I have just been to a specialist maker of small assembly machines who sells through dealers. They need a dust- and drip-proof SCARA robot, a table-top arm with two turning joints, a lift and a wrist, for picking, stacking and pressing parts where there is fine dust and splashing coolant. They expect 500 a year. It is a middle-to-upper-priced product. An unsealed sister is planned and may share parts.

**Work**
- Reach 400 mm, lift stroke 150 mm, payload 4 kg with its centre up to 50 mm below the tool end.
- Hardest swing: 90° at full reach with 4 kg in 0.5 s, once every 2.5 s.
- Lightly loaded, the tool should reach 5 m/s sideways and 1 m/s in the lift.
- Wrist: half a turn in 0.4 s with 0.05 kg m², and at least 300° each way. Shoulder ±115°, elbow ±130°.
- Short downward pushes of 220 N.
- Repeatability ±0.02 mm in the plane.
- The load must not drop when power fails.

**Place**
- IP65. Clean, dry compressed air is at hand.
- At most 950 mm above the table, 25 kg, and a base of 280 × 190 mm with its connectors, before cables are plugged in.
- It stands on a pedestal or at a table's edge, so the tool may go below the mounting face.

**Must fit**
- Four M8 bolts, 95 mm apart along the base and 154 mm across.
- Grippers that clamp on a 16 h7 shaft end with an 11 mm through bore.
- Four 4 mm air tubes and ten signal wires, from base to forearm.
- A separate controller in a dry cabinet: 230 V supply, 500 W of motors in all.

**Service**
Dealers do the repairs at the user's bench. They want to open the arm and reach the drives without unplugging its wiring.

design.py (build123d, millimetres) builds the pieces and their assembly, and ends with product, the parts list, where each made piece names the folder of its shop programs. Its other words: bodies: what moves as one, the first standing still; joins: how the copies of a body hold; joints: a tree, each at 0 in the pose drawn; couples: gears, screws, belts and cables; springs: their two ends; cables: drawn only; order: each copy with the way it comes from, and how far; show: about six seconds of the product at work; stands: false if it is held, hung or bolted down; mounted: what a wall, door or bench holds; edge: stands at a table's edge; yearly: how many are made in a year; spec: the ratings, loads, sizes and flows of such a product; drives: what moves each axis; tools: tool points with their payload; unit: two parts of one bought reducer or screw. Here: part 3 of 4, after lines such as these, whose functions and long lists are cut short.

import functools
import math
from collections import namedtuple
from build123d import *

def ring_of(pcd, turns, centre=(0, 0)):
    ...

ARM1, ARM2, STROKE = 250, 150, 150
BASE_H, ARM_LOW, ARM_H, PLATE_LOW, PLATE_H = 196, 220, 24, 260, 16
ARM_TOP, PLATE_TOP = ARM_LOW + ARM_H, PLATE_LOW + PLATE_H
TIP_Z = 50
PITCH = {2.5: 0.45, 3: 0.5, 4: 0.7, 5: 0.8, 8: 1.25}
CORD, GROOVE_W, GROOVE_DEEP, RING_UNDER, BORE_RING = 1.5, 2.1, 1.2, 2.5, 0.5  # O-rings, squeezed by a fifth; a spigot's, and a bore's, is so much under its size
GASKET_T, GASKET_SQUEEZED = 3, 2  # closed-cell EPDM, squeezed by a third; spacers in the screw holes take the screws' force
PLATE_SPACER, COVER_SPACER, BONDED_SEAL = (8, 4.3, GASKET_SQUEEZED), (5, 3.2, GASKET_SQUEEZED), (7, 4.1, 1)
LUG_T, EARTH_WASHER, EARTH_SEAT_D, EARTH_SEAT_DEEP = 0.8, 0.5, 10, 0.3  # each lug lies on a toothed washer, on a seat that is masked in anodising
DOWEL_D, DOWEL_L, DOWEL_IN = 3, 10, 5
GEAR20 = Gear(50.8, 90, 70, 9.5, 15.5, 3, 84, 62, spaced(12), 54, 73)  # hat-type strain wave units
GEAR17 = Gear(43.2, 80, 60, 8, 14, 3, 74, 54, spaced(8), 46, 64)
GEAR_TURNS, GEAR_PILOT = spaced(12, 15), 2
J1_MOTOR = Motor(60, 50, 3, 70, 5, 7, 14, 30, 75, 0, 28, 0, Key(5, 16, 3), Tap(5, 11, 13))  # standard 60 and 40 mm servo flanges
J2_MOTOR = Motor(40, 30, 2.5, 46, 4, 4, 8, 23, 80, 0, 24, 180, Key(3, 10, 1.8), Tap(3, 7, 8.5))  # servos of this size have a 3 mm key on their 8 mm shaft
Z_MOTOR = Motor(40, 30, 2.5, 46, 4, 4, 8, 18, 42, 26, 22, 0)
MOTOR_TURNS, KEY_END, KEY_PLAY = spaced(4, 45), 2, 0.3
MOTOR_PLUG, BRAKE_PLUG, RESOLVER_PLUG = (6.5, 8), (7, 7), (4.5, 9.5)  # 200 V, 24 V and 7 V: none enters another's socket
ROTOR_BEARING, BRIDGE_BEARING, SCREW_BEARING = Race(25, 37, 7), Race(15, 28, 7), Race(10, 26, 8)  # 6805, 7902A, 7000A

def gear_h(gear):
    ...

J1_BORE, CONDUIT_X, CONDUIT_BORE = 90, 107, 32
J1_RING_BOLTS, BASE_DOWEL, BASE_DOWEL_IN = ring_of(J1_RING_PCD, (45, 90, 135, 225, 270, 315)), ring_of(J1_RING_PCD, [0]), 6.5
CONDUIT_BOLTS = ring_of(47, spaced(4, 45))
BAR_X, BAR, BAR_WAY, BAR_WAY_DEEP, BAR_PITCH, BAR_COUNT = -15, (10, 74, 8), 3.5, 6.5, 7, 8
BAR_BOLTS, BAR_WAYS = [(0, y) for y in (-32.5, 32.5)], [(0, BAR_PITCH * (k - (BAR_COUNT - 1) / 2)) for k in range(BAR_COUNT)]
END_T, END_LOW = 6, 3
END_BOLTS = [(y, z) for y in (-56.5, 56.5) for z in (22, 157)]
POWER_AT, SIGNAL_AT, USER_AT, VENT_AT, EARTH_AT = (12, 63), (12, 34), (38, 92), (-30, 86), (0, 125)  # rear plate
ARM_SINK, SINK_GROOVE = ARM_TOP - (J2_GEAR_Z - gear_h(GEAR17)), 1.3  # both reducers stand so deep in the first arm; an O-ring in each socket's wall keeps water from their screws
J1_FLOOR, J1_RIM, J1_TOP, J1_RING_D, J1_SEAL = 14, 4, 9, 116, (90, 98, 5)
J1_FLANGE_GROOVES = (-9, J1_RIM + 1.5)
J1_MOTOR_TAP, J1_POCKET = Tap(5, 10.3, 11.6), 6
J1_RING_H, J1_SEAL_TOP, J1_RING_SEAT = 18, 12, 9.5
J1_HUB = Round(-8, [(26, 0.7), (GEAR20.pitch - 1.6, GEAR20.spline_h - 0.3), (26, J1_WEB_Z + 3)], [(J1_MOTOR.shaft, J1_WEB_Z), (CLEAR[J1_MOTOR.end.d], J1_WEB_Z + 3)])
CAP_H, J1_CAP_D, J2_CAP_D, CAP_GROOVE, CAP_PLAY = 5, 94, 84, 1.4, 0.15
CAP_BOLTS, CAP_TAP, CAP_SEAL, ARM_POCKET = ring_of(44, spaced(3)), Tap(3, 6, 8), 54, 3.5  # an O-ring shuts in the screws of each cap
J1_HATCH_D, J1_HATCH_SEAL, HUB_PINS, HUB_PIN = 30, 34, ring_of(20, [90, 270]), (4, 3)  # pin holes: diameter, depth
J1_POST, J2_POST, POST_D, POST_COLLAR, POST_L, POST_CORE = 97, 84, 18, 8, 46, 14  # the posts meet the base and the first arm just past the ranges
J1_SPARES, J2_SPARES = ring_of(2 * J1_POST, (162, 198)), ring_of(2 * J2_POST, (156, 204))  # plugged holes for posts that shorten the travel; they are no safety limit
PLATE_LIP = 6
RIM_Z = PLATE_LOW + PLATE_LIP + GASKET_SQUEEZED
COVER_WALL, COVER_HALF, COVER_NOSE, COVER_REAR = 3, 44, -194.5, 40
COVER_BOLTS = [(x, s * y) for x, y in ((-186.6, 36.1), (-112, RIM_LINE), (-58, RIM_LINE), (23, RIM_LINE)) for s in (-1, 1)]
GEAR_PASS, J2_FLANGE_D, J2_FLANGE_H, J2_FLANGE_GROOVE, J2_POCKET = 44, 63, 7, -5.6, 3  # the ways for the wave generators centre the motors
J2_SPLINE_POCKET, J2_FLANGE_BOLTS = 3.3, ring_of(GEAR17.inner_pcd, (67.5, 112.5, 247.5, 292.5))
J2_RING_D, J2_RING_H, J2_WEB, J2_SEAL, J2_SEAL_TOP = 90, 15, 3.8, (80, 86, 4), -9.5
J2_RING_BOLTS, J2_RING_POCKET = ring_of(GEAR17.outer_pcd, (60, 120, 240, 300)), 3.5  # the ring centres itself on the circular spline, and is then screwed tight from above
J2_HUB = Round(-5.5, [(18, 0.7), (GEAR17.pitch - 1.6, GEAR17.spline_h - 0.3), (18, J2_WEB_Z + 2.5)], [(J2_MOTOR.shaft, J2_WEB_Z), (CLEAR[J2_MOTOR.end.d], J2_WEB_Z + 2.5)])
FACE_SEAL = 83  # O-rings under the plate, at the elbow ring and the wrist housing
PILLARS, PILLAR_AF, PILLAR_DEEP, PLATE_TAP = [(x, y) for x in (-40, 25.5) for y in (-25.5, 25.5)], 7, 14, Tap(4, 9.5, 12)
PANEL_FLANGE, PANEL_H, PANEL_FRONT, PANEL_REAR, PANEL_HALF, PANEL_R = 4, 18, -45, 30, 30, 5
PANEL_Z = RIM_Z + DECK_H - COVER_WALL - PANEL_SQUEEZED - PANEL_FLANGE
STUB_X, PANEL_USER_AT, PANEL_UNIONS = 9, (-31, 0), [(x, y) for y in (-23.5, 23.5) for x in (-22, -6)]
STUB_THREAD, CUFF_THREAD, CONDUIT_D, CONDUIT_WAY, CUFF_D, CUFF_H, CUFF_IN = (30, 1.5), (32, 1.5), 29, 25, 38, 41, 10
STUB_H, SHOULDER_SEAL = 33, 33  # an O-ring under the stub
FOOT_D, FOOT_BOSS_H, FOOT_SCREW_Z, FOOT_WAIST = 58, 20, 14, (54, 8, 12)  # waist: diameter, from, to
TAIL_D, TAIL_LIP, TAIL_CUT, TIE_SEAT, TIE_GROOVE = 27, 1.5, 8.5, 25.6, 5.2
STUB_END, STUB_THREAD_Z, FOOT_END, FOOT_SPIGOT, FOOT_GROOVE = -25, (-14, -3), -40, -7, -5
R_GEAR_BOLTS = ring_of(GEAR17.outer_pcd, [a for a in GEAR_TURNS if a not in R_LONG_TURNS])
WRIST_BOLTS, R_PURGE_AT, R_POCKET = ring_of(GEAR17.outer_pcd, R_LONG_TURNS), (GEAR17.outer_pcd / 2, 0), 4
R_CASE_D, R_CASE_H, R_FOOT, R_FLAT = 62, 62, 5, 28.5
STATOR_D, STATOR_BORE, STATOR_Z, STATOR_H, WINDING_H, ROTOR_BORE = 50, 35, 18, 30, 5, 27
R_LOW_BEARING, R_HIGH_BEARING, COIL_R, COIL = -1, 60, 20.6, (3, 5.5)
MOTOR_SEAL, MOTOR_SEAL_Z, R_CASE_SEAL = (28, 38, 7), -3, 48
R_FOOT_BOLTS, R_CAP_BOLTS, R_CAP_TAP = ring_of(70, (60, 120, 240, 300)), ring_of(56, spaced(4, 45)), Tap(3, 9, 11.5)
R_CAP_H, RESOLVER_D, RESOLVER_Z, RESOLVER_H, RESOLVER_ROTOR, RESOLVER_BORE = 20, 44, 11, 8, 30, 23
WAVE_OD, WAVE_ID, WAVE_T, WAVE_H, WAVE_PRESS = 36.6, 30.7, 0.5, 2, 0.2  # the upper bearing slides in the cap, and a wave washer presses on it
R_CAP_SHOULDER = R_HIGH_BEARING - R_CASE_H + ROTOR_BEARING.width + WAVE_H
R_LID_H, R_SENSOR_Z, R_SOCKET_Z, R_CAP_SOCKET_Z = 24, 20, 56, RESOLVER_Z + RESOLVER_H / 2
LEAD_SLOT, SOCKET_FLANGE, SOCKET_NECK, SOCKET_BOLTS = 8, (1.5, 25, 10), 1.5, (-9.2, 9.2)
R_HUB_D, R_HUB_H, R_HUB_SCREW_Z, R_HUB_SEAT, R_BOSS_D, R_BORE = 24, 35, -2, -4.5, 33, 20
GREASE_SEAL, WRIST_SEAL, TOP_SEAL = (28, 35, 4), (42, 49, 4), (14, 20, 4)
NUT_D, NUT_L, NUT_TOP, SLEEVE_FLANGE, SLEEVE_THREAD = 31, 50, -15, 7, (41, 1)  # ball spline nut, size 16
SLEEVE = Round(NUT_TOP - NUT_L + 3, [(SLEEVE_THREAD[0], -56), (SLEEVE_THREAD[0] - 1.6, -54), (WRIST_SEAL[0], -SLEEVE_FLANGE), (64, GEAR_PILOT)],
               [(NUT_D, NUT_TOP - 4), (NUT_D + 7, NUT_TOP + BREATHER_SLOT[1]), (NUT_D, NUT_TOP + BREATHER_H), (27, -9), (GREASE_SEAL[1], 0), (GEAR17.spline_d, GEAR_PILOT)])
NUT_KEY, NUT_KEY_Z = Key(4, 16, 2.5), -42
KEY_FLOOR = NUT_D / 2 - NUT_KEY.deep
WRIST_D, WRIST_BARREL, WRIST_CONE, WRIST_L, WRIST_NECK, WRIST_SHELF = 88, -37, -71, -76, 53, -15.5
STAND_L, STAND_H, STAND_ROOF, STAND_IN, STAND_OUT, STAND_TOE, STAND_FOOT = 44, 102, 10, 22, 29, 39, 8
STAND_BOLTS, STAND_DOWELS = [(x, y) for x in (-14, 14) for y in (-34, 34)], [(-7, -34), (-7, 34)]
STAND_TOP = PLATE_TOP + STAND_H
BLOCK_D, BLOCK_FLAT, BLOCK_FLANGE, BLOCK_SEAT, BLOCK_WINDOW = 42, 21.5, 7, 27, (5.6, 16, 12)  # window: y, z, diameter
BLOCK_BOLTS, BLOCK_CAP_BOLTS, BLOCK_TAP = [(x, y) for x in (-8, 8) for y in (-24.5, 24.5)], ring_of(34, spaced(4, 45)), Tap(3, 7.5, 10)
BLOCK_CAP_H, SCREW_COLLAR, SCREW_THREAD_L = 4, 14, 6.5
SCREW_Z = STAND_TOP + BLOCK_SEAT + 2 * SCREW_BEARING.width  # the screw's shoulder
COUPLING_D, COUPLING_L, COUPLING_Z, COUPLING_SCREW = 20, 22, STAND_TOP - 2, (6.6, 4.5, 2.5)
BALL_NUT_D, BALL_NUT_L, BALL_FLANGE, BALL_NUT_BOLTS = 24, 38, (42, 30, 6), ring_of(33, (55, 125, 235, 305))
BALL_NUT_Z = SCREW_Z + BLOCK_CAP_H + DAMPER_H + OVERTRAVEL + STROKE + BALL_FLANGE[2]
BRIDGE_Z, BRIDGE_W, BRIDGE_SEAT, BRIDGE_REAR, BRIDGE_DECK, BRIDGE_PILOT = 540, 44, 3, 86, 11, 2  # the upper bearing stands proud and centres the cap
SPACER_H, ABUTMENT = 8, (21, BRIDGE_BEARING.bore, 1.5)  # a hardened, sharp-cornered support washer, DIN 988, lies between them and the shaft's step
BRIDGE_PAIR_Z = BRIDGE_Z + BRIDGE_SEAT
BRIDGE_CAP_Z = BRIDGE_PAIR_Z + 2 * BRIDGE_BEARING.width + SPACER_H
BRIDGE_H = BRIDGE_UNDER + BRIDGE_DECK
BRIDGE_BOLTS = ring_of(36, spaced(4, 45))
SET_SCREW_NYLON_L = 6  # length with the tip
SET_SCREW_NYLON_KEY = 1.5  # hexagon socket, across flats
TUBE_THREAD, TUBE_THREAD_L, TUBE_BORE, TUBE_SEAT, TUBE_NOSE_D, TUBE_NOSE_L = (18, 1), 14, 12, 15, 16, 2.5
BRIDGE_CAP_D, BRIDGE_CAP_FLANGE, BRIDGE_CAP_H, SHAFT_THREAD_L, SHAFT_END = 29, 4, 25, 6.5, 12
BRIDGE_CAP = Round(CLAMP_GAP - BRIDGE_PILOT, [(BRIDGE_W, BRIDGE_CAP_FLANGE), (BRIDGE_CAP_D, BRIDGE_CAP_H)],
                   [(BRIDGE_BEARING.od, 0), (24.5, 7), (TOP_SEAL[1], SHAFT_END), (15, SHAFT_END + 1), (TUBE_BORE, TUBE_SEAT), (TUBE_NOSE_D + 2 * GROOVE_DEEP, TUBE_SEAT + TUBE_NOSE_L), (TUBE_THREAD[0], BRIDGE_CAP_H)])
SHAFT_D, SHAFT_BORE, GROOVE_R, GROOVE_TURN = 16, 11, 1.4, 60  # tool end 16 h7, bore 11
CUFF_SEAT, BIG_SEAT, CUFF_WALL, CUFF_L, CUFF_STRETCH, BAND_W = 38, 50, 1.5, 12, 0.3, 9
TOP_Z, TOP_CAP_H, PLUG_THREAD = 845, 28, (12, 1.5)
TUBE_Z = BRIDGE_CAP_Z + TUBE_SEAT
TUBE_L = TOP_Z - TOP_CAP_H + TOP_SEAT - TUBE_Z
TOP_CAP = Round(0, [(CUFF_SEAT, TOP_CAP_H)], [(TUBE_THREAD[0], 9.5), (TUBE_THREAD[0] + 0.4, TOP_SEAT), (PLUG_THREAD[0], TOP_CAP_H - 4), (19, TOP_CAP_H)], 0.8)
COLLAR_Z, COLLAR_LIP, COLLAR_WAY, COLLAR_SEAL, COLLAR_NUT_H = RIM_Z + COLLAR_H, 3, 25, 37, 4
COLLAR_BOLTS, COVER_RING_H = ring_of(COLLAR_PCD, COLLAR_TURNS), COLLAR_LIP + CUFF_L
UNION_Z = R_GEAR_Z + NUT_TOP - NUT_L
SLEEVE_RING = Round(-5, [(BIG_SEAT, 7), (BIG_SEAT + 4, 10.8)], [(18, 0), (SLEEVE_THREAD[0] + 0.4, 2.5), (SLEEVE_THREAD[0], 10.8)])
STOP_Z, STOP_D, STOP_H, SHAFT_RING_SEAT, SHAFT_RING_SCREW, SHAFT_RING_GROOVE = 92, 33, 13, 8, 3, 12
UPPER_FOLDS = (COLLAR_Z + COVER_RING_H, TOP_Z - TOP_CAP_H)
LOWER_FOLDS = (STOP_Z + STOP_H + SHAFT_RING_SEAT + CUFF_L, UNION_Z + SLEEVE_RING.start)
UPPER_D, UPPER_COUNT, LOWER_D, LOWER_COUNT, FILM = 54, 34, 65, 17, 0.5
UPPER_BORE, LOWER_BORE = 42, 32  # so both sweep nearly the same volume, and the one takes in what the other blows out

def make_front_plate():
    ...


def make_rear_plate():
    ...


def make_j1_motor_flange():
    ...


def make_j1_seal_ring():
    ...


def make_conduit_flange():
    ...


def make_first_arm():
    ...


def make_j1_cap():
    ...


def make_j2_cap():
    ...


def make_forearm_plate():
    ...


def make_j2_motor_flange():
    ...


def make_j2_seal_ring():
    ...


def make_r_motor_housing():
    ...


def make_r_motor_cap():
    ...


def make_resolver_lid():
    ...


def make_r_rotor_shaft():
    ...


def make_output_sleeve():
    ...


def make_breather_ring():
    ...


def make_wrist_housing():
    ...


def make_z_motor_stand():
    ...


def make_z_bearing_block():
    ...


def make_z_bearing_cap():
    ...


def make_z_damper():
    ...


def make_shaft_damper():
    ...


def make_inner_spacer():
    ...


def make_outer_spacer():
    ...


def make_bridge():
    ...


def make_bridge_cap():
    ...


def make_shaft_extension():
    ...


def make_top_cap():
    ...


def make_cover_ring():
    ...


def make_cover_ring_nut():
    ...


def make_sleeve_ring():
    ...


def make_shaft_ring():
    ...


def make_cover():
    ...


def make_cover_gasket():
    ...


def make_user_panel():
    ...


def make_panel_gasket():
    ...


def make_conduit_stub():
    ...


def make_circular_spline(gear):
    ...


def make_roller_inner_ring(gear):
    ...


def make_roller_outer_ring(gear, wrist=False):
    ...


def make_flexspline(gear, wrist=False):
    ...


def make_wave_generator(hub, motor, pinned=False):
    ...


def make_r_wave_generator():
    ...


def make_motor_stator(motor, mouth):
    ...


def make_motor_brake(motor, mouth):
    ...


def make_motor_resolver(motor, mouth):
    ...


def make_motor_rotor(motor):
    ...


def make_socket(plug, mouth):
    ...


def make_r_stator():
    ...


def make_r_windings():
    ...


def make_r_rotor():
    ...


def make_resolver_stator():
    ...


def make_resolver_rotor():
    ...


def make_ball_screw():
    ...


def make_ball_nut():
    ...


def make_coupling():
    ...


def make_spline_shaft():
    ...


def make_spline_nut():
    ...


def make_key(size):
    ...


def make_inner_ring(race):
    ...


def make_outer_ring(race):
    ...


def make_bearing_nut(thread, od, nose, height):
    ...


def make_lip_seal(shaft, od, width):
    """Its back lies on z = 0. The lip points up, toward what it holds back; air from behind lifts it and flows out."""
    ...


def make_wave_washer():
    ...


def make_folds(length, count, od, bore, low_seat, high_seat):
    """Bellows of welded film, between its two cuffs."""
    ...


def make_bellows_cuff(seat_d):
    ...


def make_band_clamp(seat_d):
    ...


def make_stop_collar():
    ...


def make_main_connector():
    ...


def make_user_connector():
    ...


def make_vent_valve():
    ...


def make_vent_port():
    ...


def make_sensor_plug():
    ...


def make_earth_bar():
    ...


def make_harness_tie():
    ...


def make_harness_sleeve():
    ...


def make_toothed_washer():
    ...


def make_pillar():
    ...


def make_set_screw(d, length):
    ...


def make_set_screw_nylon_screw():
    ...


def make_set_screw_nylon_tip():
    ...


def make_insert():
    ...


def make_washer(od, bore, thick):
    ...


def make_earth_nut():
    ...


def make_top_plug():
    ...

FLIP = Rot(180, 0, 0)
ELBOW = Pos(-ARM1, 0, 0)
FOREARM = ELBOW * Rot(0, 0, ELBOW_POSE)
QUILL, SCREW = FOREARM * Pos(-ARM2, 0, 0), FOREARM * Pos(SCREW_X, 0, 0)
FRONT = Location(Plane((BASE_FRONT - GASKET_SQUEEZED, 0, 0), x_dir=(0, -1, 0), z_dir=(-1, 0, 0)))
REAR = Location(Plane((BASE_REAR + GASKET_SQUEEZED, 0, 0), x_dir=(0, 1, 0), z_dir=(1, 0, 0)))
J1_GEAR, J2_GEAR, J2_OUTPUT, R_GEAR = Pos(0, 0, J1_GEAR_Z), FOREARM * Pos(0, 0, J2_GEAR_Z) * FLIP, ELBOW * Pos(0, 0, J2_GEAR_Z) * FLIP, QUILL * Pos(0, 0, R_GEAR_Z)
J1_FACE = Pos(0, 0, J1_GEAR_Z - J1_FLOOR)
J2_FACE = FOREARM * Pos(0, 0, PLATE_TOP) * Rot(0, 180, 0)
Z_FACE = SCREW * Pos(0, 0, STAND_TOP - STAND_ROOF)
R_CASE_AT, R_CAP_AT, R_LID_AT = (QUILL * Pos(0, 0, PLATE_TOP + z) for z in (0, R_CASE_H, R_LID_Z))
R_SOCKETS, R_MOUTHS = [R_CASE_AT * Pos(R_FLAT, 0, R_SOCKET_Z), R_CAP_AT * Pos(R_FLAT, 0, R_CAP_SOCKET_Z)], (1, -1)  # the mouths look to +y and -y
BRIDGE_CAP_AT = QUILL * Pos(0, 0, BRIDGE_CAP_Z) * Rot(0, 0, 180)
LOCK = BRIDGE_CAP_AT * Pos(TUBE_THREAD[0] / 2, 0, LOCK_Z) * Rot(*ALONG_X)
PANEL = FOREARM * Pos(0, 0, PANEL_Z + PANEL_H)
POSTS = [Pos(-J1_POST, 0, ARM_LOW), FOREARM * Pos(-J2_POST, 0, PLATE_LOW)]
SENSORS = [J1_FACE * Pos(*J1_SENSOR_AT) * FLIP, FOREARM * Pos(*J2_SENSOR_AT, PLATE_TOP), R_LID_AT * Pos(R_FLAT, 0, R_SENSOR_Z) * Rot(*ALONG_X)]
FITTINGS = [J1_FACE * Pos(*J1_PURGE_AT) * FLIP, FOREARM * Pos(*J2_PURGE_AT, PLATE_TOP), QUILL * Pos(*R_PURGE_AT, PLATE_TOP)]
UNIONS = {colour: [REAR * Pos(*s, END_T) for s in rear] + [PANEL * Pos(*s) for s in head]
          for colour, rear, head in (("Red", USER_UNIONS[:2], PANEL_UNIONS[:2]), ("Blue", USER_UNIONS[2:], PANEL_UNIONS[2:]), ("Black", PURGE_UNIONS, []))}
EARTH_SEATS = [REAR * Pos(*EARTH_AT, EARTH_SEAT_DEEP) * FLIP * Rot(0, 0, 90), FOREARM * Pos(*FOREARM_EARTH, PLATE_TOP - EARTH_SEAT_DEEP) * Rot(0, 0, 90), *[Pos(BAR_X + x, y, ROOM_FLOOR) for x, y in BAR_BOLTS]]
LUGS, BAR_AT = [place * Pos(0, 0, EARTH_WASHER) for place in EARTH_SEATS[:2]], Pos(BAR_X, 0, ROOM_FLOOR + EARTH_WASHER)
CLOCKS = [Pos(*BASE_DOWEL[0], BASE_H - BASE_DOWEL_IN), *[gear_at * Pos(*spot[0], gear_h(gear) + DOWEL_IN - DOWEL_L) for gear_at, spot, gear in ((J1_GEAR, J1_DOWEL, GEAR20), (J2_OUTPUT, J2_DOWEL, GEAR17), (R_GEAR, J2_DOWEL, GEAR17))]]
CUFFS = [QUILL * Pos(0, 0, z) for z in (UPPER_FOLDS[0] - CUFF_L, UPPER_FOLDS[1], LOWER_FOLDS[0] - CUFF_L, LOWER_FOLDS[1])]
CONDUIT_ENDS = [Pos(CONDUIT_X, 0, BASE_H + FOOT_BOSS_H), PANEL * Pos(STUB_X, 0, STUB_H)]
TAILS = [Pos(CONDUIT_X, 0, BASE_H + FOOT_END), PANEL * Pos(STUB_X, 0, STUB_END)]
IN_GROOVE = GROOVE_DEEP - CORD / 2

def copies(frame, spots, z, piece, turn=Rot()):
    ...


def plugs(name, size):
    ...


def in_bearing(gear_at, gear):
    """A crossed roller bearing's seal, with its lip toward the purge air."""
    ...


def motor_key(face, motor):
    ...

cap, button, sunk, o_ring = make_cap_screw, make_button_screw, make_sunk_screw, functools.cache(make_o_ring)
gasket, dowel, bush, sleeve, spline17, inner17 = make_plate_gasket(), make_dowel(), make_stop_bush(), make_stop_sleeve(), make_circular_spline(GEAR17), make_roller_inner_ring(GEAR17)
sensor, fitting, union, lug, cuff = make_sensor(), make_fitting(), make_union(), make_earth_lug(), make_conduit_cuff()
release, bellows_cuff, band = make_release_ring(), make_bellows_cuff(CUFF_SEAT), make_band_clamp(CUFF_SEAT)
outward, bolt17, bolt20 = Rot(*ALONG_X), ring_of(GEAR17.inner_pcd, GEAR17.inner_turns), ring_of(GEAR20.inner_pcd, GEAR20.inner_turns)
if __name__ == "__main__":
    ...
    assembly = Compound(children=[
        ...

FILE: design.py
        *[c for end in (FRONT, REAR) for c in copies(end, END_BOLTS, -GASKET_SQUEEZED, make_washer(*PLATE_SPACER))],  # Plate spacer
        FRONT * make_front_plate(),  # Front plate-1
        REAR * make_rear_plate(),  # Rear plate-1
        *[c for end in (FRONT, REAR) for c in copies(end, END_BOLTS, END_T, button(4, 16))],  # End plate screw
        REAR * Pos(*POWER_AT, END_T) * make_main_connector(),  # Power connector-1
        REAR * Pos(*SIGNAL_AT, END_T) * make_main_connector(),  # Signal connector-1
        *[place * make_user_connector() for place in (REAR * Pos(*USER_AT, END_T), PANEL * Pos(*PANEL_USER_AT))],  # User connector
        REAR * Pos(*VENT_AT, END_T) * make_vent_valve(),  # Vent valve-1
        REAR * Pos(*VENT_AT, END_T + 10.5) * make_vent_port(),  # Vent valve port-1
        *[place * union for place in UNIONS["Red"]],  # Red union
        *[place * union for place in UNIONS["Blue"]],  # Blue union
        *[place * union for place in UNIONS["Black"]],  # Black union
        *[place * release for place in UNIONS["Red"]],  # Red release ring
        *[place * release for place in UNIONS["Blue"]],  # Blue release ring
        *[place * release for place in UNIONS["Black"]],  # Black release ring
        *[place * lug for place in LUGS],  # Earth lug
        *[place * make_toothed_washer() for place in EARTH_SEATS],  # Earth lock washer
        LUGS[1] * Pos(0, 0, LUG_T) * cap(4, 8),  # Earth screw-1
        BAR_AT * make_earth_bar(),  # Earth bar-1
        *copies(BAR_AT, BAR_BOLTS, BAR[2], cap(4, 16)),  # Earth bar screw
        LUGS[0] * Pos(0, 0, LUG_T) * make_earth_nut(),  # Earth nut-1
        REAR * Pos(*EARTH_AT, END_T + BONDED_SEAL[2]) * button(4, 12),  # Earth stud-1

        *[*copies(REAR, [EARTH_AT], END_T, make_washer(*BONDED_SEAL)), *copies(PANEL, PILLARS, 0, make_washer(*BONDED_SEAL))],  # Bonded seal
        Pos(CONDUIT_X, 0, BASE_H) * make_conduit_flange(),  # Conduit flange-1
        Pos(CONDUIT_X, 0, BASE_H + FOOT_GROOVE + GROOVE_W / 2) * o_ring(CONDUIT_BORE - RING_UNDER),  # Conduit flange O-ring-1
        *copies(Pos(CONDUIT_X, 0, BASE_H), CONDUIT_BOLTS, FOOT_SCREW_Z, cap(4, 22)),  # Conduit flange screw
        *[place * cuff for place in CONDUIT_ENDS],  # Conduit fitting
        *[place * make_harness_sleeve() for place in TAILS],  # Harness sleeve
        *[place * Pos(0, 0, TAIL_LIP + TIE_GROOVE / 2) * make_harness_tie() for place in TAILS],  # Harness tie
        Pos(0, 0, BASE_H) * make_j1_motor_flange(),  # J1 motor flange-1
        Pos(0, 0, BASE_H + J1_FLANGE_GROOVES[0] + GROOVE_W / 2) * o_ring(J1_BORE - RING_UNDER),  # J1 flange O-ring-1
        Pos(0, 0, BASE_H + J1_FLANGE_GROOVES[1] + GROOVE_W / 2) * o_ring(J1_SEAL[1] - RING_UNDER),  # J1 ring O-ring-1
        J1_FACE * Pos(0, 0, IN_GROOVE) * o_ring(J1_MOTOR.pilot),  # J1 motor O-ring-1
        J1_FACE * make_motor_stator(J1_MOTOR, -1),  # J1 motor stator-1
        J1_FACE * make_motor_resolver(J1_MOTOR, -1),  # J1 resolver-1
        J1_FACE * make_motor_rotor(J1_MOTOR),  # J1 motor rotor-1
        *copies(J1_FACE, ring_of(J1_MOTOR.pcd, MOTOR_TURNS), -J1_MOTOR.ear, cap(5, 16), FLIP),  # J1 motor screw
        J1_GEAR * make_circular_spline(GEAR20),  # J1 circular spline-1
        J1_GEAR * make_roller_inner_ring(GEAR20),  # J1 cross roller inner ring-1
        J1_GEAR * make_roller_outer_ring(GEAR20),  # J1 cross roller outer ring-1
        in_bearing(J1_GEAR, GEAR20),  # J1 bearing seal-1
        J1_GEAR * make_flexspline(GEAR20),  # J1 flexspline-1
        motor_key(J1_FACE, J1_MOTOR),  # J1 hub key-1
        J1_GEAR * make_wave_generator(J1_HUB, J1_MOTOR, pinned=True),  # J1 wave generator-1
        J1_GEAR * Pos(0, 0, J1_HUB.outer[-1][1]) * cap(5, 12),  # J1 hub screw-1
        J1_GEAR * Pos(0, 0, IN_GROOVE) * o_ring(GEAR20.spline_seal),  # J1 spline O-ring-1
        J1_GEAR * Pos(0, 0, gear_h(GEAR20) - IN_GROOVE) * o_ring(GEAR20.hat_seal),  # J1 flexspline O-ring-1
        *copies(J1_FACE, bolt20, J1_POCKET, cap(3, 16), FLIP),  # J1 spline screw
        *copies(J1_GEAR, ring_of(GEAR20.outer_pcd, GEAR_TURNS[:1]), GEAR20.spline_h, cap(3, 5), FLIP),  # J1 homing target
        Pos(0, 0, BASE_H + J1_RIM) * make_j1_seal_ring(),  # J1 seal ring-1
        Pos(0, 0, BASE_H + J1_RIM + J1_SEAL_TOP - J1_SEAL[2]) * make_lip_seal(*J1_SEAL),  # J1 lip seal-1
        *copies(Pos(0, 0, BASE_H + J1_RIM), J1_RING_BOLTS, J1_RING_SEAT, cap(4, 22)),  # J1 ring screw
        *[place * sensor for place in SENSORS],  # Homing sensor
        *[place * make_sensor_plug() for place in SENSORS],  # Sensor plug
        *[place * fitting for place in FITTINGS],  # Purge fitting
        *plugs("Motor", MOTOR_PLUG),  # Motor plug
        *plugs("Brake", BRAKE_PLUG),  # Brake plug
        *plugs("Resolver", RESOLVER_PLUG),  # Resolver plug
        *[place * dowel for place in CLOCKS],  # Clocking dowel
        Pos(0, 0, ARM_LOW) * make_first_arm(),  # First arm-1
        Pos(0, 0, ARM_LOW + SINK_GROOVE + GROOVE_W / 2) * o_ring(GEAR20.od - BORE_RING),  # J1 socket O-ring-1
        ELBOW * Pos(0, 0, ARM_TOP - SINK_GROOVE - GROOVE_W / 2) * o_ring(GEAR17.od - BORE_RING),  # J2 socket O-ring-1
        *copies(Pos(0, 0, ARM_TOP), ring_of(GEAR20.outer_pcd, GEAR_TURNS), -CAP_H - ARM_POCKET, cap(3, 20)),  # J1 output screw
        Pos(0, 0, ARM_TOP - CAP_H) * make_j1_cap(),  # J1 cap-1
        Pos(0, 0, ARM_TOP - CAP_H + CAP_GROOVE + GROOVE_W / 2) * o_ring(J1_CAP_D - RING_UNDER),  # J1 cap O-ring-1
        Pos(0, 0, ARM_TOP - CAP_H - IN_GROOVE) * o_ring(J1_HATCH_SEAL),  # J1 hatch O-ring-1
        ELBOW * Pos(0, 0, ARM_LOW + CAP_H) * FLIP * make_j2_cap(),  # J2 cap-1
        ELBOW * Pos(0, 0, ARM_LOW + CAP_H - CAP_GROOVE - GROOVE_W / 2) * o_ring(J2_CAP_D - RING_UNDER),  # J2 cap O-ring-1
        *[*copies(Location(), CAP_BOLTS, ARM_TOP, sunk(10)), *copies(ELBOW, CAP_BOLTS, ARM_LOW, sunk(10), FLIP)],  # Cap screw
        *[place * o_ring(CAP_SEAL) for place in (Pos(0, 0, ARM_TOP - CAP_H - IN_GROOVE), ELBOW * Pos(0, 0, ARM_LOW + CAP_H + IN_GROOVE))],  # Cap face O-ring
        *copies(ELBOW, ring_of(GEAR17.outer_pcd, GEAR_TURNS), ARM_LOW + CAP_H + ARM_POCKET, cap(3, 20), FLIP),  # J2 output screw
        *[place * bush for place in POSTS],  # Stop bush
        *[place * Pos(0, 0, -POST_L) * sleeve for place in POSTS],  # Stop sleeve
        *[place * Pos(0, 0, -POST_L) * FLIP * cap(8, 60) for place in POSTS],  # Stop bolt
        *[*copies(Location(), J1_SPARES, ARM_LOW, cap(8, 12), FLIP), *copies(FOREARM, J2_SPARES, PLATE_LOW, cap(8, 12), FLIP)],  # Blanking screw
        J2_OUTPUT * make_roller_outer_ring(GEAR17),  # J2 cross roller outer ring-1
        in_bearing(J2_OUTPUT, GEAR17),  # J2 bearing seal-1
        J2_OUTPUT * make_flexspline(GEAR17),  # J2 flexspline-1
        *copies(J2_OUTPUT, ring_of(GEAR17.outer_pcd, GEAR_TURNS[5:6]), GEAR17.spline_h, button(3, 4), FLIP),  # J2 homing target
        J2_GEAR * spline17,  # J2 circular spline-1
        J2_GEAR * inner17,  # J2 cross roller inner ring-1
        motor_key(J2_FACE, J2_MOTOR),  # J2 hub key-1
        J2_GEAR * Rot(0, 0, 180) * make_wave_generator(J2_HUB, J2_MOTOR),  # J2 wave generator-1
        J2_GEAR * Pos(0, 0, J2_HUB.outer[-1][1]) * cap(3, 8),  # J2 hub screw-1
        *[place * Pos(0, 0, IN_GROOVE) * o_ring(GEAR17.spline_seal) for place in (J2_GEAR, R_GEAR)],  # Spline O-ring
        *[place * Pos(0, 0, gear_h(GEAR17) - IN_GROOVE) * o_ring(GEAR17.hat_seal) for place in (J2_GEAR, R_GEAR)],  # Flexspline O-ring
        FOREARM * Pos(0, 0, PLATE_LOW) * make_forearm_plate(),  # Forearm plate-1
        *[place * Pos(0, 0, PLATE_LOW + IN_GROOVE) * o_ring(FACE_SEAL) for place in (FOREARM, QUILL)],  # Plate O-ring
        FOREARM * Pos(0, 0, PLATE_LOW) * make_j2_seal_ring(),  # J2 seal ring-1
        FOREARM * Pos(0, 0, PLATE_LOW + J2_SEAL_TOP) * FLIP * make_lip_seal(*J2_SEAL),  # J2 lip seal-1
        *copies(FOREARM, J2_RING_BOLTS, PLATE_TOP - J2_RING_POCKET, cap(3, 16)),  # J2 ring screw
        FOREARM * Pos(0, 0, PLATE_TOP) * make_j2_motor_flange(),  # J2 motor flange-1
        FOREARM * Pos(0, 0, PLATE_TOP + J2_FLANGE_GROOVE + GROOVE_W / 2) * o_ring(J2_FLANGE_D - RING_UNDER),  # J2 flange O-ring-1
        FOREARM * Pos(0, 0, PLATE_TOP - IN_GROOVE) * o_ring(J2_MOTOR.pilot),  # J2 motor O-ring-1
        *copies(FOREARM, J2_FLANGE_BOLTS, PLATE_TOP - J2_POCKET, cap(3, 10)),  # J2 flange screw
        *copies(FOREARM, bolt17, PLATE_TOP - J2_FLANGE_H - J2_SPLINE_POCKET, cap(3, 12)),  # J2 spline screw
        J2_FACE * make_motor_stator(J2_MOTOR, -1),  # J2 motor stator-1
        J2_FACE * make_motor_resolver(J2_MOTOR, -1),  # J2 resolver-1
        J2_FACE * make_motor_rotor(J2_MOTOR),  # J2 motor rotor-1
        *copies(J2_FACE, ring_of(J2_MOTOR.pcd, MOTOR_TURNS), -J2_MOTOR.ear, cap(4, 10), FLIP),  # J2 motor screw
        R_GEAR * make_roller_outer_ring(GEAR17, wrist=True),  # R cross roller outer ring-1
        R_GEAR * make_flexspline(GEAR17, wrist=True),  # R flexspline-1
        R_GEAR * spline17,  # R circular spline-1
        R_GEAR * inner17,  # R cross roller inner ring-1
        in_bearing(R_GEAR, GEAR17),  # R bearing seal-1
        R_GEAR * make_r_wave_generator(),  # R wave generator-1
        R_GEAR * Pos(R_HUB_D / 2 - 0.5 + 5, 0, R_HUB_SCREW_Z) * outward * make_set_screw(3, 5),  # R hub screw-1
        *copies(QUILL, R_GEAR_BOLTS, PLATE_TOP - R_POCKET, cap(3, 20)),  # R reducer screw
        R_CASE_AT * make_r_motor_housing(),  # R motor housing-1
        R_CASE_AT * Pos(0, 0, MOTOR_SEAL_Z) * FLIP * make_lip_seal(*MOTOR_SEAL),  # R motor seal-1
        R_CASE_AT * Pos(0, 0, -IN_GROOVE) * o_ring(R_CASE_SEAL),  # R housing O-ring-1
        *copies(R_CASE_AT, R_FOOT_BOLTS, R_FOOT, cap(3, 12)),  # R housing screw
        R_CASE_AT * Pos(0, 0, STATOR_Z) * make_r_stator(),  # R motor stator-1
        R_CASE_AT * Pos(0, 0, STATOR_Z) * make_r_windings(),  # R motor winding-1
        R_CASE_AT * Pos(0, 0, STATOR_Z - 2) * make_r_rotor(),  # R motor rotor-1
        R_CASE_AT * make_r_rotor_shaft(),  # R rotor shaft-1
        *[R_CASE_AT * Pos(0, 0, z) * make_inner_ring(ROTOR_BEARING) for z in (R_LOW_BEARING, R_HIGH_BEARING)],  # Rotor bearing inner ring
        *[R_CASE_AT * Pos(0, 0, z) * make_outer_ring(ROTOR_BEARING) for z in (R_LOW_BEARING, R_HIGH_BEARING)],  # Rotor bearing outer ring
        R_CAP_AT * Pos(0, 0, R_CAP_SHOULDER - WAVE_H - WAVE_PRESS) * make_wave_washer(),  # Wave washer-1
        R_CAP_AT * make_r_motor_cap(),  # R motor cap-1
        R_CAP_AT * Pos(0, 0, RESOLVER_Z) * make_resolver_stator(),  # R resolver stator-1
        R_CAP_AT * Pos(0, 0, RESOLVER_Z) * make_resolver_rotor(),  # R resolver rotor-1
        R_LID_AT * make_resolver_lid(),  # Resolver lid-1
        *copies(R_LID_AT, R_CAP_BOLTS, R_LID_H, cap(3, 50)),  # R lid screw
        R_SOCKETS[0] * make_socket(MOTOR_PLUG, R_MOUTHS[0]),  # R motor socket-1
        R_SOCKETS[1] * make_socket(RESOLVER_PLUG, R_MOUTHS[1]),  # R resolver socket-1
        *[place * Pos(SOCKET_FLANGE[0], y, 0) * outward * button(3, 6) for place in R_SOCKETS for y in SOCKET_BOLTS],  # R socket screw
        R_GEAR * make_output_sleeve(),  # Output sleeve-1
        R_GEAR * Pos(0, 0, SLEEVE.inner[3][1]) * make_lip_seal(*GREASE_SEAL),  # Grease seal-1
        *copies(R_GEAR, bolt17, -SLEEVE_FLANGE, cap(3, 14), FLIP),  # Sleeve screw
        R_GEAR * Pos(0, 0, NUT_TOP) * make_breather_ring(),  # Breather ring-1
        R_GEAR * Pos(0, 0, NUT_TOP) * make_spline_nut(),  # Spline nut-1
        R_GEAR * Pos(KEY_FLOOR, 0, NUT_KEY_Z) * outward * make_key(NUT_KEY),  # Spline nut key-1
        QUILL * Pos(0, 0, UNION_Z) * make_sleeve_ring(),  # Sleeve ring-1
        QUILL * Pos(0, 0, PLATE_LOW) * make_wrist_housing(),  # Wrist housing-1
        QUILL * Pos(0, 0, PLATE_LOW + WRIST_CONE) * FLIP * make_lip_seal(*WRIST_SEAL),  # Wrist lip seal-1
        *copies(QUILL, WRIST_BOLTS, PLATE_TOP - R_POCKET, cap(3, 35)),  # Wrist housing screw
        SCREW * Pos(0, 0, PLATE_TOP) * make_z_motor_stand(),  # Z motor stand-1
        *copies(SCREW, STAND_DOWELS, PLATE_TOP - DOWEL_IN, dowel),  # Stand dowel
        *copies(SCREW, STAND_BOLTS, PLATE_TOP + STAND_FOOT, cap(4, 16)),  # Stand screw
        Z_FACE * make_motor_stator(Z_MOTOR, 1),  # Z motor stator-1
        Z_FACE * make_motor_brake(Z_MOTOR, 1),  # Z brake-1
        Z_FACE * make_motor_resolver(Z_MOTOR, 1),  # Z resolver-1
        Z_FACE * make_motor_rotor(Z_MOTOR),  # Z motor rotor-1
        *copies(Z_FACE, ring_of(Z_MOTOR.pcd, MOTOR_TURNS), -Z_MOTOR.ear, cap(4, 12), FLIP),  # Z motor screw
        SCREW * Pos(0, 0, COUPLING_Z) * make_coupling(),  # Z coupling-1
        *[SCREW * Pos(COUPLING_SCREW[2], COUPLING_SCREW[0], COUPLING_Z + z) * outward * cap(2.5, 8) for z in (COUPLING_SCREW[1], COUPLING_L - COUPLING_SCREW[1])],  # Coupling screw
        SCREW * Pos(0, 0, STAND_TOP) * make_z_bearing_block(),  # Z bearing block-1
        *copies(SCREW, BLOCK_BOLTS, STAND_TOP + BLOCK_FLANGE, cap(4, 16)),  # Z block screw
        *[SCREW * Pos(0, 0, SCREW_Z - k * SCREW_BEARING.width) * make_inner_ring(SCREW_BEARING) for k in (1, 2)],  # Screw bearing inner ring
        *[SCREW * Pos(0, 0, SCREW_Z - k * SCREW_BEARING.width) * make_outer_ring(SCREW_BEARING) for k in (1, 2)],  # Screw bearing outer ring
        SCREW * Pos(0, 0, SCREW_Z - 2 * SCREW_BEARING.width) * FLIP * make_bearing_nut(SCREW_BEARING.bore, 17, 14, 6),  # Screw lock nut-1
        SCREW * Pos(0, 0, SCREW_Z) * make_z_bearing_cap(),  # Z bearing cap-1
        *copies(SCREW, BLOCK_CAP_BOLTS, SCREW_Z + BLOCK_CAP_H, sunk(10)),  # Z cap screw
        SCREW * Pos(0, 0, SCREW_Z) * make_ball_screw(),  # Ball screw-1
        SCREW * Pos(0, 0, BALL_NUT_Z) * make_ball_nut(),  # Ball nut-1
        SCREW * Pos(0, 0, SCREW_Z + BLOCK_CAP_H) * make_z_damper(),  # Z damper-1
        QUILL * Pos(0, 0, BRIDGE_Z) * make_bridge(),  # Bridge-1
        *copies(SCREW, BALL_NUT_BOLTS, BRIDGE_Z + BRIDGE_H, cap(4, 16)),  # Ball nut screw
        QUILL * Pos(0, 0, BRIDGE_PAIR_Z - ABUTMENT[2]) * make_washer(*ABUTMENT),  # Abutment ring-1
        *[QUILL * Pos(0, 0, z) * make_inner_ring(BRIDGE_BEARING) for z in (BRIDGE_PAIR_Z, BRIDGE_CAP_Z - BRIDGE_BEARING.width)],  # Bridge bearing inner ring
        *[QUILL * Pos(0, 0, z) * make_outer_ring(BRIDGE_BEARING) for z in (BRIDGE_PAIR_Z, BRIDGE_CAP_Z - BRIDGE_BEARING.width)],  # Bridge bearing outer ring
        QUILL * Pos(0, 0, BRIDGE_PAIR_Z + BRIDGE_BEARING.width) * make_inner_spacer(),  # Inner spacer-1
        QUILL * Pos(0, 0, BRIDGE_PAIR_Z + BRIDGE_BEARING.width) * make_outer_spacer(),  # Outer spacer-1
        QUILL * Pos(0, 0, BRIDGE_CAP_Z) * make_bearing_nut(BRIDGE_BEARING.bore, 22, 19, 6),  # Shaft lock nut-1
        BRIDGE_CAP_AT * make_bridge_cap(),  # Bridge cap-1
        LOCK * make_set_screw_nylon_screw(),  # Extension lock screw-1
        LOCK * make_set_screw_nylon_tip(),  # Extension lock tip-1
        QUILL * Pos(0, 0, BRIDGE_CAP_Z + SHAFT_END - TOP_SEAL[2]) * make_lip_seal(*TOP_SEAL),  # Shaft top seal-1
        *copies(QUILL, BRIDGE_BOLTS, BRIDGE_CAP_Z + BRIDGE_CAP_FLANGE, cap(3, 12)),  # Bridge cap screw
        QUILL * Pos(0, 0, TIP_Z) * make_spline_shaft(),  # Spline shaft-1
        QUILL * Pos(0, 0, TUBE_Z) * make_shaft_extension(),  # Shaft extension-1
        QUILL * Pos(0, 0, TUBE_Z + TUBE_NOSE_L / 2) * o_ring(TUBE_NOSE_D - BORE_RING),  # Extension O-ring-1
        QUILL * Pos(0, 0, TOP_Z - TOP_CAP_H) * make_top_cap(),  # Top cap-1
        QUILL * Pos(0, 0, TOP_Z - TOP_CAP_H + TOP_CAP.inner[2][1]) * make_top_plug(),  # Top plug-1
        QUILL * Pos(0, 0, STOP_Z) * make_stop_collar(),  # Stop collar-1
        QUILL * Pos(4, -12, STOP_Z + STOP_H / 2) * outward * cap(4, 12),  # Stop collar screw-1
        QUILL * Pos(0, 0, STOP_Z + STOP_H) * make_shaft_ring(),  # Shaft ring-1
        QUILL * Pos(0, 0, STOP_Z + STOP_H + SHAFT_RING_GROOVE + GROOVE_W / 2) * o_ring(SHAFT_D - BORE_RING),  # Shaft O-ring-1
        QUILL * Pos(SHAFT_D / 2 + 6, 0, STOP_Z + STOP_H + SHAFT_RING_SCREW) * outward * make_set_screw(3, 6),  # Shaft ring screw-1
        QUILL * Pos(0, 0, LOWER_FOLDS[0]) * make_shaft_damper(),  # Shaft damper-1
        *copies(FOREARM, PILLARS, PLATE_TOP, make_pillar()),  # Panel pillar
        FOREARM * Pos(0, 0, PANEL_Z) * make_user_panel(),  # User panel-1
        *copies(PANEL, PILLARS, BONDED_SEAL[2], button(4, 30)),  # Panel screw
        FOREARM * Pos(0, 0, PANEL_Z + PANEL_FLANGE) * make_panel_gasket(),  # Panel gasket-1
        PANEL * Pos(STUB_X, 0, 0) * make_conduit_stub(),  # Conduit stub-1
        PANEL * Pos(STUB_X, 0, -IN_GROOVE) * o_ring(SHOULDER_SEAL),  # Shoulder O-ring-1
        FOREARM * Pos(0, 0, PLATE_LOW + PLATE_LIP) * make_cover_gasket(),  # Cover gasket-1
        *copies(FOREARM, COVER_BOLTS, PLATE_LOW + PLATE_LIP, make_washer(*COVER_SPACER)),  # Cover spacer
        FOREARM * Pos(0, 0, RIM_Z) * make_cover(),  # Cover-1
        *copies(FOREARM, COVER_BOLTS, RIM_Z, make_insert(), FLIP),  # Cover insert
        *copies(FOREARM, COVER_BOLTS, PLATE_LOW, cap(3, 12), FLIP),  # Cover screw
        QUILL * Pos(0, 0, COLLAR_Z) * make_cover_ring(),  # Cover ring-1
        QUILL * Pos(0, 0, COLLAR_Z + IN_GROOVE) * o_ring(COLLAR_SEAL),  # Collar O-ring-1
        QUILL * Pos(0, 0, COLLAR_Z - COVER_WALL - COLLAR_NUT_H) * make_cover_ring_nut(),  # Cover ring nut-1
        *copies(QUILL, COLLAR_BOLTS, COLLAR_Z + COVER_RING_H, cap(3, 22)),  # Cover ring screw
        QUILL * Pos(0, 0, UPPER_FOLDS[0]) * make_folds(UPPER_FOLDS[1] - UPPER_FOLDS[0], UPPER_COUNT, UPPER_D, UPPER_BORE, CUFF_SEAT, CUFF_SEAT),  # Upper bellows-1
        *[place * bellows_cuff for place in CUFFS[:2]],  # Upper bellows cuff
        QUILL * Pos(0, 0, LOWER_FOLDS[0]) * make_folds(LOWER_FOLDS[1] - LOWER_FOLDS[0], LOWER_COUNT, LOWER_D, LOWER_BORE, CUFF_SEAT, BIG_SEAT),  # Lower bellows-1
        CUFFS[2] * bellows_cuff,  # Lower bellows small cuff-1
        CUFFS[3] * make_bellows_cuff(BIG_SEAT),  # Lower bellows large cuff-1
        *[place * Pos(0, 0, CUFF_L / 2) * band for place in CUFFS[:3]],  # Small band clamp
        CUFFS[3] * Pos(0, 0, CUFF_L / 2) * make_band_clamp(BIG_SEAT),  # Large band clamp-1
    ])


# ================================================================ product
def made(folder, material, finish, *threads):
    return {"folder": folder, "material": material, "finish": finish, **({"threads": list(threads)} if threads else {})}


def unit(name, material, finish, grams, *threads):
    return {"bought": name, "material": material, "finish": finish, "grams": grams, **({"threads": list(threads)} if threads else {})}


def thread(male, d, pitch, start, end):
    ends = [[0, 0, p] if isinstance(p, (int, float)) else list(p) for p in (start, end)]
    return {"male": male, "d": d, "pitch": pitch, "from": ends[0], "to": ends[1]}


def taps(spots, d, low, high):
    return [thread(False, d, PITCH[d], (x, y, low), (x, y, high)) for x, y in spots]


def named(name, *numbers):
    """Copies by number; one number n gives 1 to n, two give that run."""
    first, last = numbers if len(numbers) == 2 else (1, numbers[0])
    return [f"{name}-{k}" for k in range(first, last + 1)]


def one(*names):
    return [n if n[-1].isdigit() or n[0] == "@" else f"{n}-1" for n in names]


def union_set(colour, k):
    return [f"{colour} union-{k}", f"{colour} release ring-{k}"]


def point(frame, *at):
    return [round(v, 3) for v in (frame * Pos(*at)).position]


def way(frame, *toward):
    return [round(v, 5) for v in ((frame * Pos(*toward)).position - frame.position).normalized()]


def reducer(axis, gear, name, grams, bolts, *hub_threads):
    parts = {"circular spline": taps(ring_of(gear.inner_pcd, gear.inner_turns), 3, 0, gear.spline_h), "cross roller inner ring": [], "flexspline": [],
             "cross roller outer ring": taps(bolts, 3, gear.spline_h, gear.spline_h + gear.ring_h), "wave generator": hub_threads}
    return {f"{axis} {part}": unit(name, "alloy steel", "bright steel", g, *threads) for (part, threads), g in zip(parts.items(), grams)}


def servo(axis, motor, name, **grams):
    looks = {"motor_stator": "black paint", "motor_rotor": "bright steel", "resolver": "dark grey plastic", "brake": "zinc steel"}
    end = taps([(0, 0)], motor.end.d, motor.reach - motor.end.deep, motor.reach) if motor.end else []
    return {f"{axis} {part.replace('_', ' ')}": unit(name, "steel", looks[part], g, *end * (part == "motor_rotor")) for part, g in grams.items()}


def bearing(name, bought):
    return {f"{name} inner ring": {"bought": bought}, f"{name} outer ring": {"bought": bought}}


def angular_bearing(name, code, race, *grams):
    bought = f"angular contact ball bearing {code}, %g x %g x %g, paired back to back, light preload" % race
    return {f"{name} {ring} ring": unit(bought, "bearing steel", "bright steel", g) for ring, g in zip(("inner", "outer"), grams)}


def parallel_key(key, grams):
    return unit(f"parallel key DIN6885 A {key.w} x {key.w} x {key.length}, steel C45", "steel C45", "bright steel", grams)


def lip_seal(size, grams, kind="slim"):
    return unit("rotary shaft seal %g x %g x %g, %s, FKM" % (*size, kind), "rubber FKM", "black rubber", grams)


ALUMINIUM, STAINLESS, ANODISED, BRIGHT, RUBBER = "aluminium 6061-T6", "stainless steel 303", "#b9bbc2 anodised aluminium", "polished stainless steel", "black rubber"
R_MOTOR = f"frameless hollow servo motor 50 x 30, bore {ROTOR_BORE}, 200 V 100 W, 0.32 N m"
R_RESOLVER = f"hollow pancake resolver {RESOLVER_D} x {RESOLVER_H}, bore {RESOLVER_BORE}, 7 V"
BALL_SCREW, BALL_SPLINE = "ground ball screw and nut 12 x 12, ends machined, 3.7 kN", "hollow ball spline and nut 16, bore 11, ends machined, 31 N m"
UPPER_BELLOWS, LOWER_BELLOWS = (f"round bellows {d} mm, bore {bore}, welded urethane film, stroke {STROKE + 10}, with cuffs" for d, bore in ((UPPER_D, UPPER_BORE), (LOWER_D, LOWER_BORE)))
UNION, VENT = "bulkhead push-in union 4 mm, M8 x 1, sealed, 10 bar", "elbow needle valve M10 x 1, 4 mm tube, for venting, locked open"

J1_REDUCER = "strain wave reducer, high-torque hat unit 20, 50 to 1, 33 N m, peak 73, with rust-proofed crossed roller bearing, its lip seal for 0.5 bar, and two 4 mm pin holes in the hub's face"
J2_REDUCER = "strain wave reducer, high-torque hat unit 17, 50 to 1, 21 N m, peak 44, with rust-proofed crossed roller bearing and its lip seal for 0.5 bar"
R_REDUCER = "strain wave reducer, hollow hat unit 17, 30 to 1, 8.8 N m, peak 16, with crossed roller bearing, its lip seal for 0.5 bar, and a hardened hub, ground for two seals"
GREASE_LIP, LOCK_SCREW = "springless grease lip, 10 m/s", f"set screw with nylon tip M3 x {SET_SCREW_NYLON_L}, socket {SET_SCREW_NYLON_KEY}"
# Screws, stub, sleeve ring and sensors go in with medium thread locker, which also seals their threads, and the heads of those that reach a purge room.
# The cover's screws have a nylon patch instead; those of the earth points, the R motor's sockets and the end plates go in dry, and the extension's foot with grease.
INNER_SCREWS = {  # class 12.9
    "ISO4762 M2.5x8": ["Coupling screw"], "ISO4762 M3x5": ["J1 homing target"], "ISO4762 M3x8": ["J2 hub screw"], "ISO4762 M3x10": ["J2 flange screw"],
    "ISO4762 M3x12": ["J2 spline screw", "R housing screw", "Bridge cap screw"], "ISO4762 M3x14": ["Sleeve screw"],
    "ISO4762 M3x16": ["J1 spline screw", "J2 ring screw"], "ISO4762 M3x20": ["J1 output screw", "J2 output screw", "R reducer screw"], "ISO4762 M3x22": ["Cover ring screw"],
    "ISO4762 M3x35": ["Wrist housing screw"], "ISO4762 M3x50": ["R lid screw"], "ISO4762 M4x10": ["J2 motor screw"], "ISO4762 M4x12": ["Z motor screw"],
    "ISO4762 M4x16": ["Stand screw", "Z block screw", "Ball nut screw"], "ISO4762 M5x12": ["J1 hub screw"], "ISO4762 M5x16": ["J1 motor screw"], "ISO7380 M3x4": ["J2 homing target"],
    "ISO10642 M3x10": ["Z cap screw"], "ISO4026 M3x5": ["R hub screw"],
}
STAINLESS_FASTENERS = {  # A4-80: all that is wetted, and the earth points
    "ISO4762 M3x12": ["Cover screw"], "ISO4762 M4x8": ["Earth screw"], "ISO4762 M4x12": ["Stop collar screw"], "ISO4762 M4x22": ["Conduit flange screw", "J1 ring screw"], "ISO4762 M8x12": ["Blanking screw"],
    "ISO4762 M8x60": ["Stop bolt"], "ISO7380 M4x12": ["Earth stud"], "ISO7380 M4x16": ["End plate screw"], "ISO7380 M4x30": ["Panel screw"], "ISO10642 M3x10": ["Cap screw"],
    "ISO4762 M4x16": ["Earth bar screw"], "ISO7380 M3x6": ["R socket screw"], "ISO4026 M3x6": ["Shaft ring screw"], "ISO4032 M4": ["Earth nut"], f"ISO2338 {DOWEL_D}x{DOWEL_L}": ["Clocking dowel"],
}
O_RINGS = {"Conduit flange": CONDUIT_BORE - RING_UNDER, "J1 flange": J1_BORE - RING_UNDER, "J1 ring": J1_SEAL[1] - RING_UNDER, "J1 spline": GEAR20.spline_seal,
           "J1 flexspline": GEAR20.hat_seal, "J1 cap": J1_CAP_D - RING_UNDER, "J1 hatch": J1_HATCH_SEAL, "J2 cap": J2_CAP_D - RING_UNDER, "Spline": GEAR17.spline_seal, "Flexspline": GEAR17.hat_seal,
           "J1 motor": J1_MOTOR.pilot, "Cap face": CAP_SEAL, "Shoulder": SHOULDER_SEAL, "Plate": FACE_SEAL, "Shaft": SHAFT_D - BORE_RING,
           "J1 socket": GEAR20.od - BORE_RING, "J2 socket": GEAR17.od - BORE_RING, "Extension": TUBE_NOSE_D - BORE_RING, "Collar": COLLAR_SEAL,
           "J2 flange": J2_FLANGE_D - RING_UNDER, "J2 motor": J2_MOTOR.pilot, "R housing": R_CASE_SEAL}
PIECES = {
    "Base body": made("base_body", "aluminium 6063-T6", ANODISED),
    "Front plate": made("front_plate", ALUMINIUM, ANODISED),
    "Rear plate": made("rear_plate", ALUMINIUM, ANODISED),
    "Plate gasket": made("plate_gasket", "foam", "grey rubber"),
    "Conduit flange": made("conduit_flange", ALUMINIUM, "bright aluminium"),
    "J1 motor flange": made("j1_motor_flange", ALUMINIUM, "bright aluminium"),
    "J1 seal ring": made("j1_seal_ring", STAINLESS, BRIGHT),
    "First arm": made("first_arm", ALUMINIUM, ANODISED),
    "J1 cap": made("j1_cap", ALUMINIUM, ANODISED),
    "J2 cap": made("j2_cap", ALUMINIUM, ANODISED),
    "Stop bush": made("stop_bush", "alloy steel 42CrMo4", "black nickel"),
    "Stop sleeve": made("stop_sleeve", "TPU", RUBBER),
    "Forearm plate": made("forearm_plate", ALUMINIUM, "#1c1c1e anodised aluminium"),
    "J2 motor flange": made("j2_motor_flange", ALUMINIUM, "aluminium"),
    "J2 seal ring": made("j2_seal_ring", STAINLESS, BRIGHT),
    "R motor housing": made("r_motor_housing", ALUMINIUM, "aluminium"),
    "R motor cap": made("r_motor_cap", ALUMINIUM, "aluminium"),
    "Resolver lid": made("resolver_lid", ALUMINIUM, "aluminium"),
    "R rotor shaft": made("r_rotor_shaft", "steel C45", "bright steel"),
    "Output sleeve": made("output_sleeve", STAINLESS, "stainless steel", thread(True, *SLEEVE_THREAD, SLEEVE.start, SLEEVE.outer[0][1])),
    "Breather ring": made("breather_ring", ALUMINIUM, "aluminium"),
    "Sleeve ring": made("sleeve_ring", ALUMINIUM, "bright aluminium", thread(False, *SLEEVE_THREAD, SLEEVE_RING.inner[1][1], SLEEVE_RING.inner[2][1])),
    "Wrist housing": made("wrist_housing", STAINLESS, BRIGHT),
    "Z motor stand": made("z_motor_stand", ALUMINIUM, "aluminium"),
    "Z bearing block": made("z_bearing_block", ALUMINIUM, "aluminium"),
    "Z bearing cap": made("z_bearing_cap", ALUMINIUM, "aluminium"),
    "Z damper": made("z_damper", "TPU", "#d8c060 rubber"),
    "Shaft damper": made("shaft_damper", "TPU", "#d8c060 rubber"),
    "Inner spacer": made("inner_spacer", "alloy steel 42CrMo4", "bright steel"),
    "Outer spacer": made("outer_spacer", "alloy steel 42CrMo4", "bright steel"),
    "Bridge": made("bridge", ALUMINIUM, "aluminium"),
    "Bridge cap": made("bridge_cap", ALUMINIUM, "aluminium", thread(False, *TUBE_THREAD, BRIDGE_CAP.inner[-2][1], BRIDGE_CAP_H)),
    "Shaft extension": made("shaft_extension", ALUMINIUM, "bright aluminium", thread(True, *TUBE_THREAD, TUBE_NOSE_L, TUBE_THREAD_L), thread(True, *TUBE_THREAD, TUBE_L - TUBE_THREAD_L, TUBE_L)),
    "Top cap": made("top_cap", ALUMINIUM, "polished aluminium", thread(False, *TUBE_THREAD, 0, TOP_CAP.inner[0][1])),
    "Shaft ring": made("shaft_ring", ALUMINIUM, "bright aluminium"),
    "Cover ring": made("cover_ring", ALUMINIUM, "bright aluminium"),
    "Cover ring nut": made("cover_ring_nut", ALUMINIUM, "aluminium"),
    "User panel": made("user_panel", ALUMINIUM, "bright aluminium", thread(False, *STUB_THREAD, (STUB_X, 0, 0), (STUB_X, 0, PANEL_H))),
    "Conduit stub": made("conduit_stub", ALUMINIUM, "bright aluminium", thread(True, *STUB_THREAD, *STUB_THREAD_Z)),
    "Panel gasket": made("panel_gasket", "foam", RUBBER),
    "Cover gasket": made("cover_gasket", "foam", RUBBER),
    "Cover": made("cover", "ABS V0", "#c9cad2 paint"),
    **servo("J1", J1_MOTOR, "AC servo motor 200 V 200 W, 60 mm flange, 0.64 N m, with keyed and tapped shaft, shaft seal and resolver", motor_stator=820, motor_rotor=260, resolver=150),
    **servo("J2", J2_MOTOR, "AC servo motor 200 V 150 W, 40 mm flange, 0.48 N m, with keyed and tapped shaft, shaft seal and resolver", motor_stator=500, motor_rotor=150, resolver=80),
    **servo("Z", Z_MOTOR, "AC servo motor 200 V 50 W, 40 mm flange, 0.16 N m, with resolver and 24 V spring-applied brake of 0.32 N m", motor_stator=250, motor_rotor=80, brake=200, resolver=75),
    **reducer("J1", GEAR20, J1_REDUCER, (130, 190, 65, 270, 155), ring_of(GEAR20.outer_pcd, GEAR_TURNS)),
    **reducer("J2", GEAR17, J2_REDUCER, (80, 125, 55, 215, 85), ring_of(GEAR17.outer_pcd, GEAR_TURNS)),
    **reducer("R", GEAR17, R_REDUCER, (80, 125, 55, 215, 115), R_GEAR_BOLTS, thread(False, 3, PITCH[3], (R_HUB_D / 2, 0, R_HUB_SCREW_Z), (R_BOSS_D / 2, 0, R_HUB_SCREW_Z))),
    "J1 bearing seal": unit(J1_REDUCER, "rubber FKM", RUBBER, 3),
    "J2 bearing seal": unit(J2_REDUCER, "rubber FKM", RUBBER, 3),
    "R bearing seal": unit(R_REDUCER, "rubber FKM", RUBBER, 3),
    "R motor stator": unit(R_MOTOR, "laminated silicon steel", "steel", 170),
    "R motor winding": unit(R_MOTOR, "copper, potted", "copper", 100),
    "R motor rotor": unit(R_MOTOR, "steel ring with neodymium magnets", "nickel", 92),
    "R resolver stator": unit(R_RESOLVER, "laminated silicon steel", "copper", 45),
    "R resolver rotor": unit(R_RESOLVER, "laminated silicon steel", "steel", 20),
    "Ball screw": unit(BALL_SCREW, "bearing steel", "bright steel", 195, thread(True, SCREW_BEARING.bore, 1, -2 * SCREW_BEARING.width - SCREW_THREAD_L, -2 * SCREW_BEARING.width + 1)),
    "Ball nut": unit(BALL_SCREW, "bearing steel", "grey steel", 140, *taps(BALL_NUT_BOLTS, 4, -BALL_FLANGE[2], 0)),
    "Spline shaft": unit(BALL_SPLINE, "bearing steel", "chrome", 430, thread(True, BRIDGE_BEARING.bore, 1, BRIDGE_CAP_Z - 1 - TIP_Z, BRIDGE_CAP_Z + SHAFT_THREAD_L - TIP_Z)),
    "Spline nut": unit(BALL_SPLINE, "bearing steel", "grey steel", 190),
    "Spline nut key": parallel_key(NUT_KEY, 1.9), "J1 hub key": parallel_key(J1_MOTOR.key, 2.9), "J2 hub key": parallel_key(J2_MOTOR.key, 0.7),
    "Abutment ring": unit("support washer DIN 988 S 15 x 21 x 1.5, hardened and ground", "spring steel", "bright steel", 2),
    "Z coupling": unit("clamping shaft coupling 20 x 22, bores 8 and 8, 1 N m", "aluminium", "aluminium", 15,
                       *[thread(False, 2.5, PITCH[2.5], (-0.5, COUPLING_SCREW[0], z), (-7, COUPLING_SCREW[0], z)) for z in (COUPLING_SCREW[1], COUPLING_L - COUPLING_SCREW[1])]),
    **bearing("Rotor bearing", "BEARING 6805"),
    **angular_bearing("Bridge bearing", "7902A", BRIDGE_BEARING, 5, 10),
    **angular_bearing("Screw bearing", "7000A", SCREW_BEARING, 6, 13),
    "Screw lock nut": unit("self-locking bearing nut M10 x 1", "steel", "blackened steel", 6, thread(False, SCREW_BEARING.bore, 1, 0, 6)),
    "Shaft lock nut": unit("self-locking bearing nut M15 x 1", "steel", "blackened steel", 8, thread(False, BRIDGE_BEARING.bore, 1, 0, 6)),
    "Wave washer": {**unit(f"wave spring washer for bearing 6805, {WAVE_OD} x {WAVE_ID} x {WAVE_T}, 100 N", "spring steel", "bright steel", 1.2), "flexible": True},
    "Plate spacer": unit("round spacer M4 x 2, bore 4.3, outside 8, stainless", "stainless steel", "stainless steel", 0.6),
    "Cover spacer": unit("round spacer M3 x 2, bore 3.2, outside 5, stainless", "stainless steel", "stainless steel", 0.2),
    "Bonded seal": unit("bonded seal M4, 4.1 x 7 x 1, stainless with nitrile lip", "stainless steel", "stainless steel", 0.15),
    "Stop collar": unit("slit clamp collar 16 x 33 x 13, stainless", "stainless steel", BRIGHT, 60, thread(False, 4, PITCH[4], (-0.75, -12, STOP_H / 2), (-11, -12, STOP_H / 2))),
    "J1 lip seal": lip_seal(J1_SEAL, 10), "J2 lip seal": lip_seal(J2_SEAL, 6), "Wrist lip seal": lip_seal(WRIST_SEAL, 3), "Shaft top seal": lip_seal(TOP_SEAL, 1),
    "Grease seal": lip_seal(GREASE_SEAL, 2, GREASE_LIP), "R motor seal": lip_seal(MOTOR_SEAL, 7, GREASE_LIP),
